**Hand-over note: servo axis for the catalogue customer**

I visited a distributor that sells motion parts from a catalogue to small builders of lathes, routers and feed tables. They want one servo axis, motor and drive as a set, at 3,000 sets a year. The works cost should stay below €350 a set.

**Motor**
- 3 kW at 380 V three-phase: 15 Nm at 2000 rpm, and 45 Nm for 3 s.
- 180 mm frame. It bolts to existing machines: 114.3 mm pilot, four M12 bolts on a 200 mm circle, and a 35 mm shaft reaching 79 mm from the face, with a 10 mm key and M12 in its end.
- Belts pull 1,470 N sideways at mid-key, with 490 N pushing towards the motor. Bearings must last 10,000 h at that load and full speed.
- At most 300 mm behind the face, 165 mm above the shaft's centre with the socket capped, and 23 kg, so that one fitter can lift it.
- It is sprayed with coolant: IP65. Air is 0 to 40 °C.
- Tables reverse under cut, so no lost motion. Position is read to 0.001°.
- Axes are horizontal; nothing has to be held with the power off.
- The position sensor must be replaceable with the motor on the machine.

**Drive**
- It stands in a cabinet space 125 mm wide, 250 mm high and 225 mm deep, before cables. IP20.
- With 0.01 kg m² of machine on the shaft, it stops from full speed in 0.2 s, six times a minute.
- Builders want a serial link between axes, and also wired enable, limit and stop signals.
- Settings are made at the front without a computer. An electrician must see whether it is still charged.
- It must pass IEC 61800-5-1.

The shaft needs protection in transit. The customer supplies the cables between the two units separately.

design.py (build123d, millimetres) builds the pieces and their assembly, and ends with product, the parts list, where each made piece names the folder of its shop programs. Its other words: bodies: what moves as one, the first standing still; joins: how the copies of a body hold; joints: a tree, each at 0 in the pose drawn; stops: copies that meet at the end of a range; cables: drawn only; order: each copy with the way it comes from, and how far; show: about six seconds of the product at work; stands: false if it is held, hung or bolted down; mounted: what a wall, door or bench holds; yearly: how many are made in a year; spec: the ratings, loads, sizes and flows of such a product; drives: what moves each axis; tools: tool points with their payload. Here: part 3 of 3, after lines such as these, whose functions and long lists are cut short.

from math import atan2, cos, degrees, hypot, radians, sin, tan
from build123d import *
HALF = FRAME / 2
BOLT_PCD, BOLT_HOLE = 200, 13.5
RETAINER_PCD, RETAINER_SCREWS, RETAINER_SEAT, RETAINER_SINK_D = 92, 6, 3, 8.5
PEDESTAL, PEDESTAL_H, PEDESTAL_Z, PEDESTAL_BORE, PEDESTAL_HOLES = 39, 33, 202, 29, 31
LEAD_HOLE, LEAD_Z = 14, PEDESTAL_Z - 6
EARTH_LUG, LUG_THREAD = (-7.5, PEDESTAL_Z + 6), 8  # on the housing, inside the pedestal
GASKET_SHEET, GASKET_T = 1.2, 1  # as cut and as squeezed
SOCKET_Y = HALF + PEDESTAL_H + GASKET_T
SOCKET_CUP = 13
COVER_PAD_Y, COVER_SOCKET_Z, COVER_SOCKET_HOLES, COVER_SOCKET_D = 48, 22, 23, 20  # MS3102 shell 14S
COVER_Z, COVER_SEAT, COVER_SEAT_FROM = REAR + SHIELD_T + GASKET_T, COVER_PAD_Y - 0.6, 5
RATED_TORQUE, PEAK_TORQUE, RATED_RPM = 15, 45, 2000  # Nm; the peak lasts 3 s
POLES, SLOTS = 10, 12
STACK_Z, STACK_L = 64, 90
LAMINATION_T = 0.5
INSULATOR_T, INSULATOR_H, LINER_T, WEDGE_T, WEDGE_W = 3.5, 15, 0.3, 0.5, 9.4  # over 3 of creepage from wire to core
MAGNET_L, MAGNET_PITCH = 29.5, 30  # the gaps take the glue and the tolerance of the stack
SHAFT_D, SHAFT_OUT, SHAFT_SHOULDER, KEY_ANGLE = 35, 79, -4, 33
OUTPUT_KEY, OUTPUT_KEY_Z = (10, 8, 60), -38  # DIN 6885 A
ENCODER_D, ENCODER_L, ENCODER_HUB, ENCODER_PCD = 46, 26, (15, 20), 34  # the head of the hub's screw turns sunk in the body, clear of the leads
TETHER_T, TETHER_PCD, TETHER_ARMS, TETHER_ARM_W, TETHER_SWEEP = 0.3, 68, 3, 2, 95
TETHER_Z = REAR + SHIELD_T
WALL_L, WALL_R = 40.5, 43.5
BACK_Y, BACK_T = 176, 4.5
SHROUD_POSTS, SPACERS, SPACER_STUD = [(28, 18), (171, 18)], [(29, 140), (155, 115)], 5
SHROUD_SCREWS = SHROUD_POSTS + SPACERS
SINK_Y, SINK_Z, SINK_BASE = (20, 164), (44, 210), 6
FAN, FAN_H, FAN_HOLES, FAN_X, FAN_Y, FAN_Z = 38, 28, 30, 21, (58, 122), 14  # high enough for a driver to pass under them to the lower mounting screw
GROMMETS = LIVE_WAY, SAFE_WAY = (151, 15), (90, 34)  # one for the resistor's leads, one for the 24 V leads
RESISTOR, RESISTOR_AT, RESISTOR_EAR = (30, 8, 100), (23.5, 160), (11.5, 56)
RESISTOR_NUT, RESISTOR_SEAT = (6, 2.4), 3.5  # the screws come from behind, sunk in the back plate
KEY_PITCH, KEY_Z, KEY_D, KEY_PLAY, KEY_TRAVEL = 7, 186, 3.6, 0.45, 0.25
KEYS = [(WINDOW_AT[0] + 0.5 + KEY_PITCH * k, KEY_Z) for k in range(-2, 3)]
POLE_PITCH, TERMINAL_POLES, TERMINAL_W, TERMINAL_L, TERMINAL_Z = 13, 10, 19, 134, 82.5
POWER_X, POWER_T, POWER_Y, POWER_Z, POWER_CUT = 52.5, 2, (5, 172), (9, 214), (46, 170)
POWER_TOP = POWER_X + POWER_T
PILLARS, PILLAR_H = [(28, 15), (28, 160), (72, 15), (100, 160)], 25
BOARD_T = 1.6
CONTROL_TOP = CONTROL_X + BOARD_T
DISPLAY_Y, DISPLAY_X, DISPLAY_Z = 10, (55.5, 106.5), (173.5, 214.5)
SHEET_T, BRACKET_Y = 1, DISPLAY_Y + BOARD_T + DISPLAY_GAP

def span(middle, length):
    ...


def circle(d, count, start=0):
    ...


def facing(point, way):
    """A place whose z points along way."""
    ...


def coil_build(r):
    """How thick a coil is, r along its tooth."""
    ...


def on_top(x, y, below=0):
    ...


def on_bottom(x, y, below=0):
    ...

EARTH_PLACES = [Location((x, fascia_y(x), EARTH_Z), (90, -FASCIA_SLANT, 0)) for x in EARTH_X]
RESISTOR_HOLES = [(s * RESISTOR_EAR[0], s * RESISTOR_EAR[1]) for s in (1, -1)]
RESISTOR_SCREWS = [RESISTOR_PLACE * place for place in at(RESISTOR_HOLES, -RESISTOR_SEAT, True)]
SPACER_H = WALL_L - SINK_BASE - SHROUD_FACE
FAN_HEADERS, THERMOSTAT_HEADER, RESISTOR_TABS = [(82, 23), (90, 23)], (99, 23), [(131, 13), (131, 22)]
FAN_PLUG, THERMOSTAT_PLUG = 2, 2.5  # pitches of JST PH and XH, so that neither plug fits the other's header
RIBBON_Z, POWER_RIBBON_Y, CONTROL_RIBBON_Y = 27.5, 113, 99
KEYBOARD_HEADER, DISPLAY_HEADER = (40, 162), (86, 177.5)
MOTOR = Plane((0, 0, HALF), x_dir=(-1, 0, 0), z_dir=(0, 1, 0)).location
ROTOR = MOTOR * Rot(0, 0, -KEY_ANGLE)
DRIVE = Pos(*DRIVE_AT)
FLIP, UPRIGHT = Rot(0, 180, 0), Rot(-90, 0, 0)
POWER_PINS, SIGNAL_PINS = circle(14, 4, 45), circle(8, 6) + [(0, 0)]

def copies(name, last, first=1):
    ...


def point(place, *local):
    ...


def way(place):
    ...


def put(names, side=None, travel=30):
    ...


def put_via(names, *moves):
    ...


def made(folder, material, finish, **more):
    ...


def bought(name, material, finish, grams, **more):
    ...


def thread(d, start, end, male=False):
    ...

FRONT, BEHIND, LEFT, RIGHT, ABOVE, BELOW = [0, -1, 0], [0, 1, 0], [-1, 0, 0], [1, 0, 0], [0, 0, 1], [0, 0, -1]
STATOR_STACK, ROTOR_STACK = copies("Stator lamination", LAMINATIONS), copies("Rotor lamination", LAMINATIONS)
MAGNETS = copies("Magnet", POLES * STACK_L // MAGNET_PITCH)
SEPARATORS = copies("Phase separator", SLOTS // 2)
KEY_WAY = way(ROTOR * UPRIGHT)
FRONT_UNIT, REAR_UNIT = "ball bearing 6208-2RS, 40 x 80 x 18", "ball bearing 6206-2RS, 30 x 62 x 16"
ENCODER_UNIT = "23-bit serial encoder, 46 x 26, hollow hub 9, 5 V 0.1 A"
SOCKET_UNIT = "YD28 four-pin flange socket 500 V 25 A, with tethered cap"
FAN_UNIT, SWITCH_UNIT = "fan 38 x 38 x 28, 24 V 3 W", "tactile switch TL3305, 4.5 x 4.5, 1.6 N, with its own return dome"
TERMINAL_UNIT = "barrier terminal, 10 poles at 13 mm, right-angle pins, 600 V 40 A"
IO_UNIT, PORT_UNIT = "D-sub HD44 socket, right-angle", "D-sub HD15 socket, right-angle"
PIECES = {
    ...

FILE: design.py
    "Chassis": made("chassis", "aluminium A380", "aluminium"),
    "Heat sink": made("heat_sink", "aluminium 6063-T6", "aluminium"),
    "Shroud": made("shroud", "stainless steel 304", "stainless steel"),
    "Fan holder": made("fan_holder", "galvanised steel DX51D", "zinc steel"),
    "Display bracket": made("display_bracket", "galvanised steel DX51D", "zinc steel"),
    "Insulating sheet": made("insulating_sheet", "PC V0", "black plastic"),
    "Case": made("case", "PC-ABS V0", "#56585f plastic"),
    "Front panel": made("front_panel", "PC V0", "#33363a plastic"),
    "Window": made("window", "acrylic", "clear"),
    "Key cap": made("key_cap", "silicone", "black rubber"),
    "Terminal guard": made("terminal_guard", "PC V0", "clear"),
    "Power board": made("power_board", "FR4", "green"),
    "Control board": made("control_board", "FR4", "green"),
    "Display board": made("display_board", "FR4", "green"),
    "Coil": bought("enamelled copper wire 0.95 mm, class F, grade 2, 75 turns wound on the tooth", "copper", "copper", 118),
    "Slot liner": bought("preformed slot liner, aramid paper 0.3 mm, class F", "aramid paper", "white plastic", 2),
    "Slot wedge": bought("preformed slot wedge, aramid board 0.5 mm, class F", "aramid paper", "white plastic", 0.5),
    "Phase separator": bought("folded phase insulation, aramid paper 0.3 mm, class F", "aramid paper", "white plastic", 1.3),
    "Magnet": bought("NdFeB N38SH magnet tile 22 x 29.5 x 4.5", "NdFeB", "nickel", 19.7),
    "Magnet band": bought("glass-fibre banding tape 0.4 mm", "glass fibre", "#d9d4a8 plastic", 19),
    "Front bearing outer ring": bought(FRONT_UNIT, "steel", "steel", 255),
    "Front bearing inner ring": bought(FRONT_UNIT, "steel", "steel", 115),
    "Rear bearing outer ring": bought(REAR_UNIT, "steel", "steel", 135),
    "Rear bearing inner ring": bought(REAR_UNIT, "steel", "steel", 65),
    "Sealing washer": bought("copper sealing washer DIN 7603 A 4 x 8 x 1", "copper", "copper", 0.3),
    "Lip seal": bought("shaft seal DIN 3760 AS 45 x 62 x 8", "rubber NBR", "black rubber", 16),
    "Front O-ring": {"bought": "ORING 155x2.5", "material": "rubber NBR"},
    "Rear O-ring": {"bought": "ORING 153x2.5", "material": "rubber NBR"},
    "Wave spring": bought("wave spring 54 x 61 x 0.6, free height 4, 200 N at 2", "spring steel", "blackened steel", 3, flexible=True),
    "Front circlip": bought("circlip DIN 471 40 x 1.75", "spring steel", "blackened steel", 6, flexible=True),
    "Rear circlip": bought("circlip DIN 471 30 x 1.5", "spring steel", "blackened steel", 3.3, flexible=True),
    "Output key": bought("parallel key DIN 6885 A 10 x 8 x 60", "steel", "steel", 36),
    "Rotor key": bought("parallel key DIN 6885 A 12 x 8 x 80", "steel", "steel", 58),
    "Encoder body": bought(ENCODER_UNIT, "aluminium", "aluminium", 75, threads=[thread(3, (x, y, 0), (x, y, 7)) for x, y in circle(ENCODER_PCD, 3, 90)]),
    "Encoder hub": bought(ENCODER_UNIT, "steel", "steel", 19),
    "Encoder socket": bought("MS3102A14S seven-pin flange socket", "aluminium", "black paint", 22),
    "Power socket": bought(SOCKET_UNIT, "aluminium", "black paint", 60),
    "Dust cap": bought(SOCKET_UNIT, "rubber NBR", "black rubber", 10),
    "Earth lug": bought("ring terminal M4 for 1.5 mm2", "copper", "tin", 1.3),
    "Rating label": bought("self-adhesive rating label 36 x 52", "PET", "white plastic", 0.4),
    "Drive label": bought("self-adhesive rating label 60 x 70", "PET", "#8d9296 plastic", 0.9),
    "Braking resistor": bought("aluminium-clad braking resistor 100 ohm 60 W 1000 V, 100 x 30 x 8, with a 150 C thermostat, sleeved leads and M3 press nuts", "aluminium", "aluminium", 65,
                               threads=[thread(3, (x, y, 0), (x, y, 1.5 + RESISTOR_NUT[1])) for x, y in RESISTOR_HOLES]),
    "Grommet": bought("push-in rubber grommet 16 x 11 for 3 mm walls", "rubber EPDM", "black rubber", 0.9),
    "Fan frame": bought(FAN_UNIT, "PBT-GF30 V0", "black plastic", 32),
    "Fan impeller": bought(FAN_UNIT, "PBT-GF30 V0", "black plastic", 14),
    "Power module": bought("IGBT power module FP35R12W2T4, rectifier, chopper and inverter, 1200 V 35 A, loses 75 W", "PBT-GF30 V0", "white plastic", 39),
    "Bus capacitor": bought("snap-in electrolytic capacitor 680 uF 400 V 105 C, 35 x 50, ripple 5 A at 60 C", "aluminium", "#1d3a9a plastic", 70),
    "Auxiliary supply": bought("DC-DC converter PV15-27B24, 200-1000 V to 24 V 15 W, 70 x 48 x 23.5", "PBT-GF30 V0", "black plastic", 113),
    "Charge lamp": bought("red LED 3 mm in right-angle holder, 2 V, 20 mcd at 2 mA, 20 mA at most", "PA6 V0", "#3a1212 plastic", 0.6),
    "Lamp resistor": bought("chip resistor 2512, 47 kohm 1 W 500 V", "epoxy", "black plastic", 0.04),
    "Terminal block": bought(TERMINAL_UNIT, "PBT-GF30 V0", "black plastic", 70),
    "Terminal contact": bought(TERMINAL_UNIT, "brass", "nickel", 1.2, threads=[thread(4, (0, 0, 0), (0, 0, -5))]),
    "Resistor link": bought("two-pole jumper for 13 mm barrier terminals", "brass", "nickel", 2.4),
    "Pillar": bought("hexagon spacer M3 x 25, male-female", "brass", "brass", 5.4,
                     threads=[thread(3, (0, 0, 0), (0, 0, -8), True), thread(3, (0, 0, PILLAR_H), (0, 0, PILLAR_H - 9))]),
    "Shroud spacer": bought("hexagon spacer M3 x 33, male-female", "steel", "zinc steel", 6.5,
                            threads=[thread(3, (0, 0, 0), (0, 0, -SPACER_STUD), True), thread(3, (0, 0, SPACER_H), (0, 0, SPACER_H - 9))]),
    "Serial jack": bought("shielded RJ45 jack, right-angle", "PBT-GF30 V0", "nickel", 3.5, inside="black plastic"),
    "Control socket shell": bought(IO_UNIT, "steel", "nickel", 7),
    "Control socket insert": bought(IO_UNIT, "PBT-GF30 V0", "black plastic", 11),
    "Encoder port shell": bought(PORT_UNIT, "steel", "nickel", 4.5),
    "Encoder port insert": bought(PORT_UNIT, "PBT-GF30 V0", "black plastic", 5),
    "Display": bought("five-digit seven-segment LED display 0.28 in, common cathode", "epoxy", "#77777a plastic", 3.5),
    "Switch body": bought(SWITCH_UNIT, "PA6 V0", "black plastic", 0.1),
    "Switch stem": bought(SWITCH_UNIT, "PA6 V0", "black plastic", 0.03),
    "Pedestal screw": bought("cross-recessed pan head screw M3 x 45", "steel", "zinc steel", 2.7, threads=[thread(3, (0, 0, 0), (0, 0, -45), True)]),
    **dict.fromkeys(("Pedestal washer", "Shroud lock washer"), bought("toothed lock washer DIN 6798 A 3.2", "spring steel", "zinc steel", 0.06)),
    "Sink lock washer": bought("toothed lock washer DIN 6798 A 4.3", "spring steel", "zinc steel", 0.14),
    "Standoff": {"bought": "STANDOFF M3x7"},
    "Earth washer": {"bought": "ISO7089 M4"},
    "Case washer": {"bought": "ISO7089 M3"},
    "Lock washer": {"bought": "DIN137 M4"},
    **{name: {"bought": size, "finish": "zinc steel"} for size, names in {
        "ISO4762 M6x25": ["Flange screw"], "ISO4762 M6x20": ["Shield screw"], "ISO4762 M4x35": ["Retainer screw"], "ISO4762 M4x12": ["Hub screw", "Cover screw"],
        "ISO7045 M3x10": ["Resistor screw"], "ISO7045 M3x8": ["Socket screw", "Board screw", "Case screw"], "ISO7045 M3x5": ["Tether screw"],
        "ISO7045 M3x6": ["Holder screw", "Shroud screw", "Display screw"], "ISO7045 M4x10": ["Sink screw"],
        "ISO7045 M4x8": ["Lug screw", "Terminal screw", "Earth screw"], "TAPPING 4.2x13": ["Fan screw"], "ISO10642 M3x6": ["Foot screw"]}.items() for name in names},
}

JOINS = [
    # The stacks are bonded with epoxy
    *[[a, b, "glue"] for stack in (STATOR_STACK, ROTOR_STACK) for a, b in zip(stack, stack[1:])],
    # The housing is shrunk on
    *[[name, "Housing-1", "press"] for name in STATOR_STACK],
    # Impregnating resin makes one block of core, insulators, papers and coils
    ["End insulator-1", STATOR_STACK[0], "glue"], ["End insulator-2", STATOR_STACK[-1], "glue"],
    *[[name, "End insulator-1", "glue"] for name in copies("Slot liner", SLOTS) + copies("Coil", SLOTS)],
    *[[f"Slot wedge-{k}", f"Slot liner-{k}", "glue"] for k in range(1, SLOTS + 1)], *[[name, f"Coil-{2 * k}", "glue"] for k, name in enumerate(SEPARATORS, 1)],
    # The whole core grips the shaft; the rings are shrunk on, and the sleeve is pushed on by hand
    *[[name, "Shaft-1", "press"] for name in (ROTOR_STACK[0], ROTOR_STACK[-1], "Balance ring-1", "Balance ring-2", "Seal ring-1", "Shaft sleeve-1",
                                               "Front bearing inner ring-1", "Rear bearing inner ring-1", "Output key-1", "Rotor key-1")],
    # Each magnet is glued on all the laminations under it, and the band on all the magnets
    *[[name, ROTOR_STACK[int((k // POLES + 0.5) * MAGNET_PITCH / LAMINATION_T)], "glue"] for k, name in enumerate(MAGNETS)],
    ["Magnet band-1", MAGNETS[0], "glue"], ["Front circlip-1", "Shaft-1", "snap"], ["Rear circlip-1", "Shaft-1", "snap"],
    ["Lip seal-1", "Front flange-1", "press"], ["Rating label-1", "Housing-1", "glue"],
    # Removable thread locker on every screw of the motor; named where it turns, or seals a hole through a wall
    ["Hub screw-1", "Shaft-1", "glue"], *[[name, "Encoder cover-1", "glue"] for name in copies("Socket screw", 4)],
    *[[name, "Chassis-1", "snap"] for name in copies("Grommet", 2)], ["Insulating sheet-1", "Chassis-1", "glue"], ["Case-1", "Chassis-1", "snap"],
    ["Drive label-1", "Case-1", "glue"], ["Front panel-1", "Case-1", "glue"], ["Window-1", "Front panel-1", "glue"], ["Terminal guard-1", "Terminal block-1", "snap"],
    # The module lies on the heat sink on thermal paste, and silicone steadies the capacitors
    *[[name, "Power board-1", "solder"] for name in ("Power module-1", "Terminal block-1", "Charge lamp-1", "Auxiliary supply-1", *copies("Bus capacitor", 4), *copies("Lamp resistor", 4))],
    *[[name, "Terminal block-1", "press"] for name in copies("Terminal contact", TERMINAL_POLES)],  # by the terminal's maker
    *[[name, "Control board-1", "solder"] for name in ("Serial jack-1", "Serial jack-2", "Control socket insert-1", "Encoder port insert-1")],
    *[[name, "Display board-1", "solder"] for name in ("Display-1", *copies("Switch body", 5))],
    *[[name, "Display bracket-1", "press"] for name in copies("Standoff", 4)],  # self-clinching
    *[[f"Key cap-{k}", f"Switch stem-{k}", "press"] for k in range(1, 6)],
]

ORDER = [
    put("Housing-1"),
    {"group": "stator", "steps": [
        put(STATOR_STACK[0]), *[put(name, BEHIND, 5) for name in STATOR_STACK[1:]],
        put("End insulator-1", FRONT, 10), put("End insulator-2", BEHIND, 10), put(copies("Slot liner", SLOTS), BEHIND, 110),
        {**put(copies("Coil", SLOTS)), "in_place": "wound"}, put(copies("Slot wedge", SLOTS), FRONT, 115), put(SEPARATORS, FRONT, 120)]},
    put("@stator", FRONT, 160),
    # The leads are drawn up through the open housing, and soldered with the socket lifted on their slack
    put("Pedestal gasket-1", ABOVE), put("Earth lug-1", ABOVE), put("Lock washer-3", ABOVE), put("Lug screw-1", ABOVE), put("Pedestal-1", ABOVE),
    put(["Power socket-1", "Dust cap-1"], ABOVE), put(copies("Pedestal washer", 4), ABOVE), put(copies("Pedestal screw", 4), ABOVE, 75),
    {"group": "rotor", "steps": [
        put("Shaft-1"), put("Balance ring-1", BEHIND, 200), put("Rotor key-1", KEY_WAY, 30),
        {"group": "core", "steps": [put(ROTOR_STACK[0]), *[put(name, BEHIND, 5) for name in ROTOR_STACK[1:]]]},
        put("@core", BEHIND, 190),
        *[put(name, way(ROTOR * Rot(0, 0, 360 * k / POLES) * UPRIGHT), 15) for k, name in enumerate(MAGNETS)],
        put("Balance ring-2", BEHIND, 100), {**put("Magnet band-1"), "in_place": "wound"},
        put("Bearing retainer-1", FRONT, 120), put(["Front bearing inner ring-1", "Front bearing outer ring-1"], FRONT, 115),
        put("Front circlip-1", FRONT, 100), put("Seal ring-1", FRONT, 100),
        put(["Rear bearing inner ring-1", "Rear bearing outer ring-1"], BEHIND, 55), put("Rear circlip-1", BEHIND, 40),
        {"group": "flange", "steps": [put("Front flange-1"), put("Front O-ring-1", BEHIND, 15)]},
        put("@flange", FRONT, 115), put(copies("Sealing washer", RETAINER_SCREWS), FRONT, 90), put(copies("Retainer screw", RETAINER_SCREWS), FRONT, 125),
        put("Lip seal-1", FRONT, 90)]},
    put("@rotor", FRONT, 240), put(copies("Flange screw", 8), FRONT, 120),
    {"group": "shield", "steps": [put("Rear shield-1"), put("Rear O-ring-1", FRONT, 25), put("Wave spring-1", FRONT, 25)]},
    put("@shield", BEHIND, 60), put(copies("Shield screw", 8), BEHIND, 50),
    {"group": "encoder", "steps": [put(["Encoder body-1", "Encoder hub-1"]), put("Encoder tether-1", FRONT, 10), put(copies("Tether screw", 3), FRONT, 15)]},
    put("@encoder", BEHIND), put("Hub screw-1", BEHIND), put(copies("Tether screw", 3 + TETHER_ARMS, 4), BEHIND, 45),
    {"group": "cover", "steps": [put("Encoder cover-1"), put("Socket gasket-1", ABOVE), put("Encoder socket-1", ABOVE), put(copies("Socket screw", 4), ABOVE)]},
    put("Cover gasket-1", BEHIND, 40), put("@cover", BEHIND, 40), put(copies("Cover screw", 4), BEHIND, 55),
    put("Output key-1", KEY_WAY, 130), put("Shaft sleeve-1", FRONT, 85), put("Rating label-1", ABOVE, 70),
    {"group": "drive", "steps": [
        put("Chassis-1"), put(copies("Grommet", 2), RIGHT, 80), put_via("Braking resistor-1", [0, -2, 0], [-50, 0, 0]), put(copies("Resistor screw", 2), way(RESISTOR_SCREWS[0]), 20),
        put("Heat sink-1", LEFT, 50), *[put(copies(name, 4), RIGHT, 85) for name in ("Sink lock washer", "Sink screw")], put(copies("Shroud spacer", len(SPACERS)), LEFT, 50),
        {"group": "fans", "steps": [
            put("Fan holder-1"), put(["Fan frame-1", "Fan impeller-1"], ABOVE), put(["Fan frame-2", "Fan impeller-2"], ABOVE), put(copies("Fan screw", 8), BELOW, 20)]},
        put("@fans", LEFT, 50), put(copies("Holder screw", 2), LEFT, 55), put("Shroud-1", LEFT, 15),
        *[put(copies(name, len(SHROUD_SCREWS)), LEFT, 15) for name in ("Shroud lock washer", "Shroud screw")],
        put("Insulating sheet-1", RIGHT, 75),
        {"group": "power", "steps": [
            put("Power board-1"), put(copies("Lamp resistor", 4), RIGHT, 15), put("Power module-1", LEFT, 15), put(copies("Bus capacitor", 4), RIGHT, 15), put("Auxiliary supply-1", RIGHT, 15), put("Charge lamp-1", RIGHT, 50),
            put(["Terminal block-1", *copies("Terminal contact", TERMINAL_POLES)], RIGHT, 50)]},
        put("@power", RIGHT, 75), *[put(copies(name, 6, 5), RIGHT, 85) for name in ("Sink lock washer", "Sink screw")],
        put(copies("Board screw", 3), RIGHT, 70), put(copies("Pillar", 4), RIGHT, 70),
        {"group": "control", "steps": [
            put("Control board-1"), *[put(jack, RIGHT, 15) for jack in copies("Serial jack", 2)],
            put(["Control socket shell-1", "Control socket insert-1"], RIGHT, 15), put(["Encoder port shell-1", "Encoder port insert-1"], RIGHT, 15)]},
        put("@control", RIGHT, 40), put(copies("Board screw", 7, 4), RIGHT, 45),
        {"group": "display", "steps": [
            put("Display bracket-1"), put(copies("Standoff", 4), BEHIND, 30),
            {"group": "keyboard", "steps": [
                put("Display board-1"), put("Display-1", FRONT, 10), *[put([f"Switch body-{k}", f"Switch stem-{k}"], FRONT, 10) for k in range(1, 6)],
                put(copies("Key cap", 5), FRONT, 10)]},
            put("@keyboard", FRONT, 10), put(copies("Display screw", 4), FRONT, 20)]},
        put("@display", RIGHT, 65), put(copies("Board screw", 9, 8), RIGHT, 70),
        {"group": "front", "steps": [put("Case-1"), {"group": "panel", "steps": [put("Front panel-1"), put("Window-1", BEHIND, 10)]}, put("@panel", FRONT, 10)]},
        put_via("@front", [0, -20, 0], [75, 0, 0]),
        *[put(copies(name, 2), way(on_top(0, 0)), 15) for name in ("Case washer", "Case screw")], put(copies("Foot screw", 2), way(on_bottom(0, 0)), 15),
        put("Resistor link-1", FRONT, 15), put(copies("Terminal screw", TERMINAL_POLES), FRONT, 20), put("Terminal guard-1", FRONT, 10), put("Drive label-1", RIGHT, 10),
        *[put(names, way(EARTH_PLACES[0]), 45) for names in (copies("Earth washer", 2), copies("Lock washer", 2), copies("Earth screw", 2))]]},
    put("@drive", RIGHT, 20),
]


def cable(d, colour, place, *stations):
    """stations: (point, direction) in the axes of a place."""
    return {"d": d, "finish": colour, "through": [["frame", point(place, *p), way(place * facing(p, along))] for p, along in stations]}

def over_tooth(r, tooth, z):
    """A point in the motor; teeth count from the top, and may be fractions."""
    a = radians(360 * tooth / SLOTS)
    return -r * sin(a), r * cos(a), z


def onward(tooth, side=1):
    """The way round the stator at a tooth."""
    return over_tooth(side, tooth + SLOTS / 4, 0)


def coil_end(r, tooth, rise=0):
    """A point over the rear end of a coil."""
    return over_tooth(r, tooth, STACK_Z + STACK_L + INSULATOR_T + coil_build(r) + rise)


def jumper(r, first, last, colour="copper", rise=7):
    """A sleeved wire from one coil, round over the winding, to another."""
    turn_in = degrees(rise / r) * SLOTS / 360
    teeth = [first + turn_in, *range(first + 1, last), last - turn_in]
    over = [(coil_end(r, k, rise), onward(k)) for k in teeth]
    return cable(1.5, colour, MOTOR, (coil_end(r, first), ABOVE), *over, (coil_end(r, last), BELOW))


def socket_cup(pin):
    return POWER_PINS[pin][0], SOCKET_Y - SOCKET_CUP, PEDESTAL_Z - POWER_PINS[pin][1]


def phase_lead(pin, colour, offset, r, tooth, side):
    """From a cup of the power socket through the housing, and in a slack loop past its coil and back."""
    x, z, bend = offset[0], LEAD_Z + offset[1], 9
    turn_in = side * degrees(bend / r) * SLOTS / 360
    out, last = [side * (k + 0.6) for k in range(abs(tooth) + 1)] + [tooth + 3 * turn_in], coil_end(r, tooth + turn_in, bend + 5)
    return cable(2.4, colour, MOTOR, (socket_cup(pin), FRONT), ((x, HALF, z), FRONT), ((x, HALF - 14, z), FRONT),
                 *[(over_tooth(r, k, last[2] + 2 * bend), onward(k, side)) for k in out], (over_tooth(r, tooth + 4 * turn_in, last[2] + bend), BELOW),
                 (over_tooth(r, tooth + 3 * turn_in, last[2]), onward(tooth + 3 * turn_in, -side)), (last, onward(tooth + turn_in, -side)),
                 (coil_end(r, tooth, 5), BELOW), (coil_end(r, tooth), BELOW))


def earth_lead(pin):
    """From the lug, in a slack turn inside the pedestal, up to its cup."""
    r = PEDESTAL_BORE / 2 - 2
    return cable(2.4, "green plastic", MOTOR, ((EARTH_LUG[0] + 12, HALF + 2.4, EARTH_LUG[1]), RIGHT), ((r, HALF + 3.5, PEDESTAL_Z - 2), (0, 0.1, -1)),
                 ((0, HALF + 6, PEDESTAL_Z - r), (-1, 0.1, 0)), ((-r, HALF + 8, PEDESTAL_Z - 1), (0, 0.1, 1)), ((-3, HALF + 11, PEDESTAL_Z + 8), (1, 0.35, 0)), (socket_cup(pin), BEHIND))


def encoder_lead(k, x, y):
    """From the plug over the encoder's back and half round it: 150 long, so that the cover lies beside the motor while it is plugged in."""
    side, back, r, cup = 1.2 * (k - 3), TETHER_Z + TETHER_T + ENCODER_L, ENCODER_D / 2 + 9, COVER_Z + COVER_SOCKET_Z - y
    return cable(0.9, "white plastic", MOTOR, ((side, ENCODER_D / 2 - 10, back + 2), (0, -1, 0.3)), ((side, 0, back + 6), FRONT), ((side, -15, back + 6), FRONT),
                 ((12, side - 27, back + 6), RIGHT), ((r - side, 0, back + 2), (0, 1, -0.2)), ((x + 8, ENCODER_D / 2 + 4 - side / 2, cup), LEFT),
                 ((x, COVER_SEAT + GASKET_T - SOCKET_CUP, cup), BEHIND))


def to_header(k, header, pitch, pole):
    """The k-th of the six 24 V leads: through their grommet, down behind the power board, round its notch and into a header."""
    y, z, under, low, top = SAFE_WAY[0] + 1.3 * (k - 2.5), SAFE_WAY[1], POWER_X - 2.5, POWER_Z[0] + 4, POWER_TOP + 10
    pad = (span(header[0], pitch)[pole], header[1])
    return [((WALL_L - 2, y, z), RIGHT), ((WALL_R + 1.5, y, z), RIGHT), ((under, y, z - 5), BELOW), ((under, y, low + 5), BELOW), ((under + 5, y, low), RIGHT), ((top, y, low), RIGHT),
            ((top + 6, (y + pad[0]) / 2, (low + pad[1]) / 2), (0, pad[0] - y, pad[1] - low)), ((top, *pad), LEFT), ((POWER_TOP, *pad), LEFT)]


def fan_lead(fan, pole):
    """Both fans' leads leave into the gap between them."""
    side = 1 - 2 * fan
    start = (FAN_X + 4 - 1.5 * pole * side, FAN_Y[fan] + side * FAN / 2, SAFE_WAY[1])
    return cable(1.1, ("red plastic", "black plastic")[pole], DRIVE, (start, (0, side, 0)), *to_header(2 * fan + pole, FAN_HEADERS[fan], FAN_PLUG, pole))


def thermostat_lead(pole):
    """Down behind the heat sink and forward over the rear fan's frame."""
    x, y, over = RESISTOR_AT[0] + 11 + 1.4 * pole, BACK_Y - RESISTOR[1] / 2, (FAN_Z + FAN_H + SINK_Z[0]) / 2
    return cable(1.1, "blue plastic", DRIVE, ((x, y, RESISTOR_AT[1] - RESISTOR[2] / 2), BELOW), ((x, y, over + 6), BELOW), ((x, y - 6, over), FRONT),
                 ((x, FAN_Y[1] - FAN / 2, over), FRONT), ((x - 3, SAFE_WAY[0] + 5, SAFE_WAY[1] + 5), (-0.2, -0.6, -1)), *to_header(4 + pole, THERMOSTAT_HEADER, THERMOSTAT_PLUG, pole))


def resistor_lead(pole):
    """Sleeved for 1000 V: down behind the heat sink, through the other grommet and notch, and over to a tab."""
    x, y, z, top, tab = RESISTOR_AT[0] - 10 + 5 * pole, BACK_Y - RESISTOR[1] / 2, LIVE_WAY[1] + 3.6 * pole - 1.8, POWER_TOP + 18, RESISTOR_TABS[pole]
    return cable(3, "white plastic", DRIVE, ((x, y, RESISTOR_AT[1] - RESISTOR[2] / 2), BELOW), ((x, y, SINK_Z[0] + 2), BELOW), ((x + 4, LIVE_WAY[0] + 6, z + 12), (0.6, -0.7, -1)),
                 ((WALL_L - 3, LIVE_WAY[0], z), RIGHT), ((top, LIVE_WAY[0], z), RIGHT),
                 ((top + (LIVE_WAY[0] - tab[0]) / 2, (LIVE_WAY[0] + tab[0]) / 2, (z + tab[1]) / 2), (0, tab[0] - LIVE_WAY[0], tab[1] - z)), ((top, *tab), LEFT), ((POWER_TOP, *tab), LEFT))


def ribbon_core(z):
    """From the power board round the rear edge of the control board."""
    top, reach = CONTROL_TOP + 10, (POWER_RIBBON_Y - CONTROL_RIBBON_Y) / 2
    return cable(1, "grey plastic", DRIVE, ((POWER_TOP, POWER_RIBBON_Y, z), RIGHT), ((top, POWER_RIBBON_Y, z), RIGHT), ((top + reach, CONTROL_RIBBON_Y + reach, z), FRONT),
                 ((top, CONTROL_RIBBON_Y, z), LEFT), ((CONTROL_TOP, CONTROL_RIBBON_Y, z), LEFT))


def keyboard_core(offset):
    """From the back of the display board under its bracket to the control board."""
    x, y, under = DISPLAY_HEADER[0] + offset, KEYBOARD_HEADER[0] + offset, DISPLAY_Z[0] - 3.5
    return cable(0.8, "grey plastic", DRIVE, ((x, DISPLAY_Y + BOARD_T + 1, DISPLAY_HEADER[1]), BELOW), ((x, BRACKET_Y + 2, under), BEHIND),
                 ((CONTROL_TOP + 1, y - 7, under + 0.4 * offset), BEHIND), ((CONTROL_TOP + 1, y, KEYBOARD_HEADER[1]), BELOW))


# Rails
#   Mains: 3 x 380 V, 7 A, through the cabinet's 16 A breaker and contactor to L1, L2, L3; earth on the chassis' two screws.
#   DC link: 540 V, 7 A (20 A at peak), from the module's rectifier through a 20 A fuse, then the precharge resistor or its relay; 680 uF, 3.2 to 4.7 A of ripple a can.
#   Live 24 V, 0.52 A of 0.62: the auxiliary supply on the link, behind its own fuse, for the relay, the four +15/-5 V gate supplies and the next two rails.
#   Live 5 V, 0.15 A of 0.5: step-down, for Hall sensors, analogue converter, comparator, optocouplers and the gate drivers' LEDs.
#   Safe 24 V, 0.33 A of 0.41: a converter with reinforced insulation, its 0 V earthed, for the fans and the next rail.
#   Safe 5 V, 0.35 A of 1: step-down, for encoder and line driver; 3.3 V from it on each board for processor, display and optocouplers.
# Loads and inputs
#   Charge lamp, 0.31 mA at 60 V and 2.9 mA at 540 V: across the link's capacitors, through four 47 kohm resistors in series.
#   Motor, 6.8 A rms; at peak 22 A rms, 31 A crest: the module's 35 A inverter, 65 A Hall sensors, terminals U, V, W (40 A), the user's 4 x 1.5 mm2 cable, power socket (25 A), 1.5 mm2 leads.
#   Encoder, 5 V 0.1 A: RS-485 at CN1, the user's shielded cable, encoder socket, seven leads.
#   Braking resistor, 100 ohm, 7.2 A in pulses: the module's chopper, the link B2-B3, two sleeved leads on tabs. The motor has no holding brake.
#   Its thermostat: two leads to a header on the power board; when it opens, so does the ALARM output, and the contactor that this holds drops.
#   Fans, 24 V 0.13 A each: headers on the power board, two leads each.
#   Gate signals, the trip at 50 A or 775 V, and the serial readings of U, V, link and module temperature: optocouplers and the 20-way ribbon. Keys and digits: the 6-way lead.
#   Stop: the machine's button opens STOP and ENABLE at CN2, the processor then brakes and blocks the gates; the same button drops the contactor.
CABLES = [
    # Two branches a phase, each of two neighbouring coils, in star
    *[jumper(52, k, k + 1) for k in range(0, SLOTS, 2)], *[jumper(55.5, k, k + 2, "black plastic") for k in range(1, SLOTS - 1, 2)],
    jumper(59, 0, 6, "red plastic"), jumper(62, 2, 8, "yellow plastic"), jumper(65, 4, 10, "blue plastic"),
    phase_lead(0, "red plastic", (3, -2.5), 56, 0, -1), phase_lead(1, "yellow plastic", (-3, -2), 63, 2, 1), phase_lead(2, "blue plastic", (0, 3), 63, -2, -1), earth_lead(3),
    *[encoder_lead(k, x, y) for k, (x, y) in enumerate(sorted(SIGNAL_PINS))],
    *[fan_lead(fan, pole) for fan in (0, 1) for pole in (0, 1)], *[lead(pole) for lead in (resistor_lead, thermostat_lead) for pole in (0, 1)],
    *[ribbon_core(RIBBON_Z + 1.27 * (k - 9.5)) for k in range(20)], *[keyboard_core(1.25 * (k - 2.5)) for k in range(6)],
]

product = {
    "name": "AC servo motor with drive",
    "yearly": 3000,
    "pieces": PIECES,
    "bodies": {
        "frame": ["Housing-1"],
        "rotor": ["Shaft-1", "Output key-1", "Rotor key-1", "Shaft sleeve-1", "Seal ring-1", "Front bearing inner ring-1", "Rear bearing inner ring-1",
                  "Front circlip-1", "Rear circlip-1", "Balance ring-1", "Balance ring-2", "Magnet band-1", "Encoder hub-1", "Hub screw-1", *ROTOR_STACK, *MAGNETS],
        **{f"fan {k}": [f"Fan impeller-{k}"] for k in (1, 2)},
        **{f"key {k}": [f"Switch stem-{k}", f"Key cap-{k}"] for k in range(1, 6)},
    },
    "joins": JOINS,
    "joints": [
        {"name": "shaft", "type": "hinge", "on": "frame", "moves": "rotor", "at": point(MOTOR, 0, 0, 0), "axis": FRONT},
        *[{"name": f"fan {k}", "type": "hinge", "on": "frame", "moves": f"fan {k}", "at": point(DRIVE, FAN_X, y, FAN_Z + FAN_H / 2), "axis": ABOVE} for k, y in enumerate(FAN_Y, 1)],
        *[{"name": f"key {k}", "type": "slide", "on": "frame", "moves": f"key {k}", "at": point(DRIVE, x, DISPLAY_Y - 2, z), "axis": BEHIND, "range": [0, KEY_TRAVEL]}
          for k, (x, z) in enumerate(KEYS, 1)],
    ],
    "stops": [{"joint": f"key {k}", "at": end, "between": [f"Switch stem-{k}", f"Switch body-{k}"]} for k in range(1, 6) for end in (0, KEY_TRAVEL)],
    # 150 turns a phase and 1.5 mWb a pole give 269 V between lines at 2000 rpm and 2.2 Nm/A: 15 Nm at 6.8 A.
    # The peak takes 22 A rms, with 7% lost to saturation, and is 39 kPa of shear in the air gap
    "drives": [{"joint": "shaft", "by": ["Coil-1", "Magnet-1"], "rated": RATED_TORQUE, "peak": PEAK_TORQUE, "speed": RATED_RPM * 6, "brake": False}],
    "tools": [{"on": "Shaft-1", "at": point(MOTOR, 0, 0, OUTPUT_KEY_Z), "payload_kg": 150}],  # no payload, but the radial load of a belt or gear
    "cables": CABLES,
    "order": ORDER,
    "show": [
        {"move": {"key 1": KEY_TRAVEL}, "seconds": 0.3}, {"move": {"key 1": 0}, "seconds": 0.3},
        {"move": {"shaft": 90, "fan 1": 360, "fan 2": 360}, "seconds": 1}, {"move": {"shaft": -90, "fan 1": 720, "fan 2": 720}, "seconds": 1},
        {"move": {"shaft": 1080, "fan 1": 2160, "fan 2": 2160}, "seconds": 3.4, "steady": True}],
    "stands": False,
    "mounted": ["Front flange-1", "Chassis-1"],  # the motor on its machine, the drive in its cabinet
    "spec": {
        "grams": 20500 + 3300,
        "volts": 380, "watts": 3000,
        "mates": [["Front flange-1", f"PCD {BOLT_PCD}"], ["Shaft-1", "M12"]],
        "loads": [{"on": "Shaft-1", "newtons": 1470, "way": BELOW, "at": point(MOTOR, 0, 0, OUTPUT_KEY_Z)},
                  {"on": "Shaft-1", "newtons": 490, "way": BEHIND, "at": point(MOTOR, 0, 0, -SHAFT_OUT)}, {"joint": "shaft", "newton_metres": PEAK_TORQUE}],
    },
}
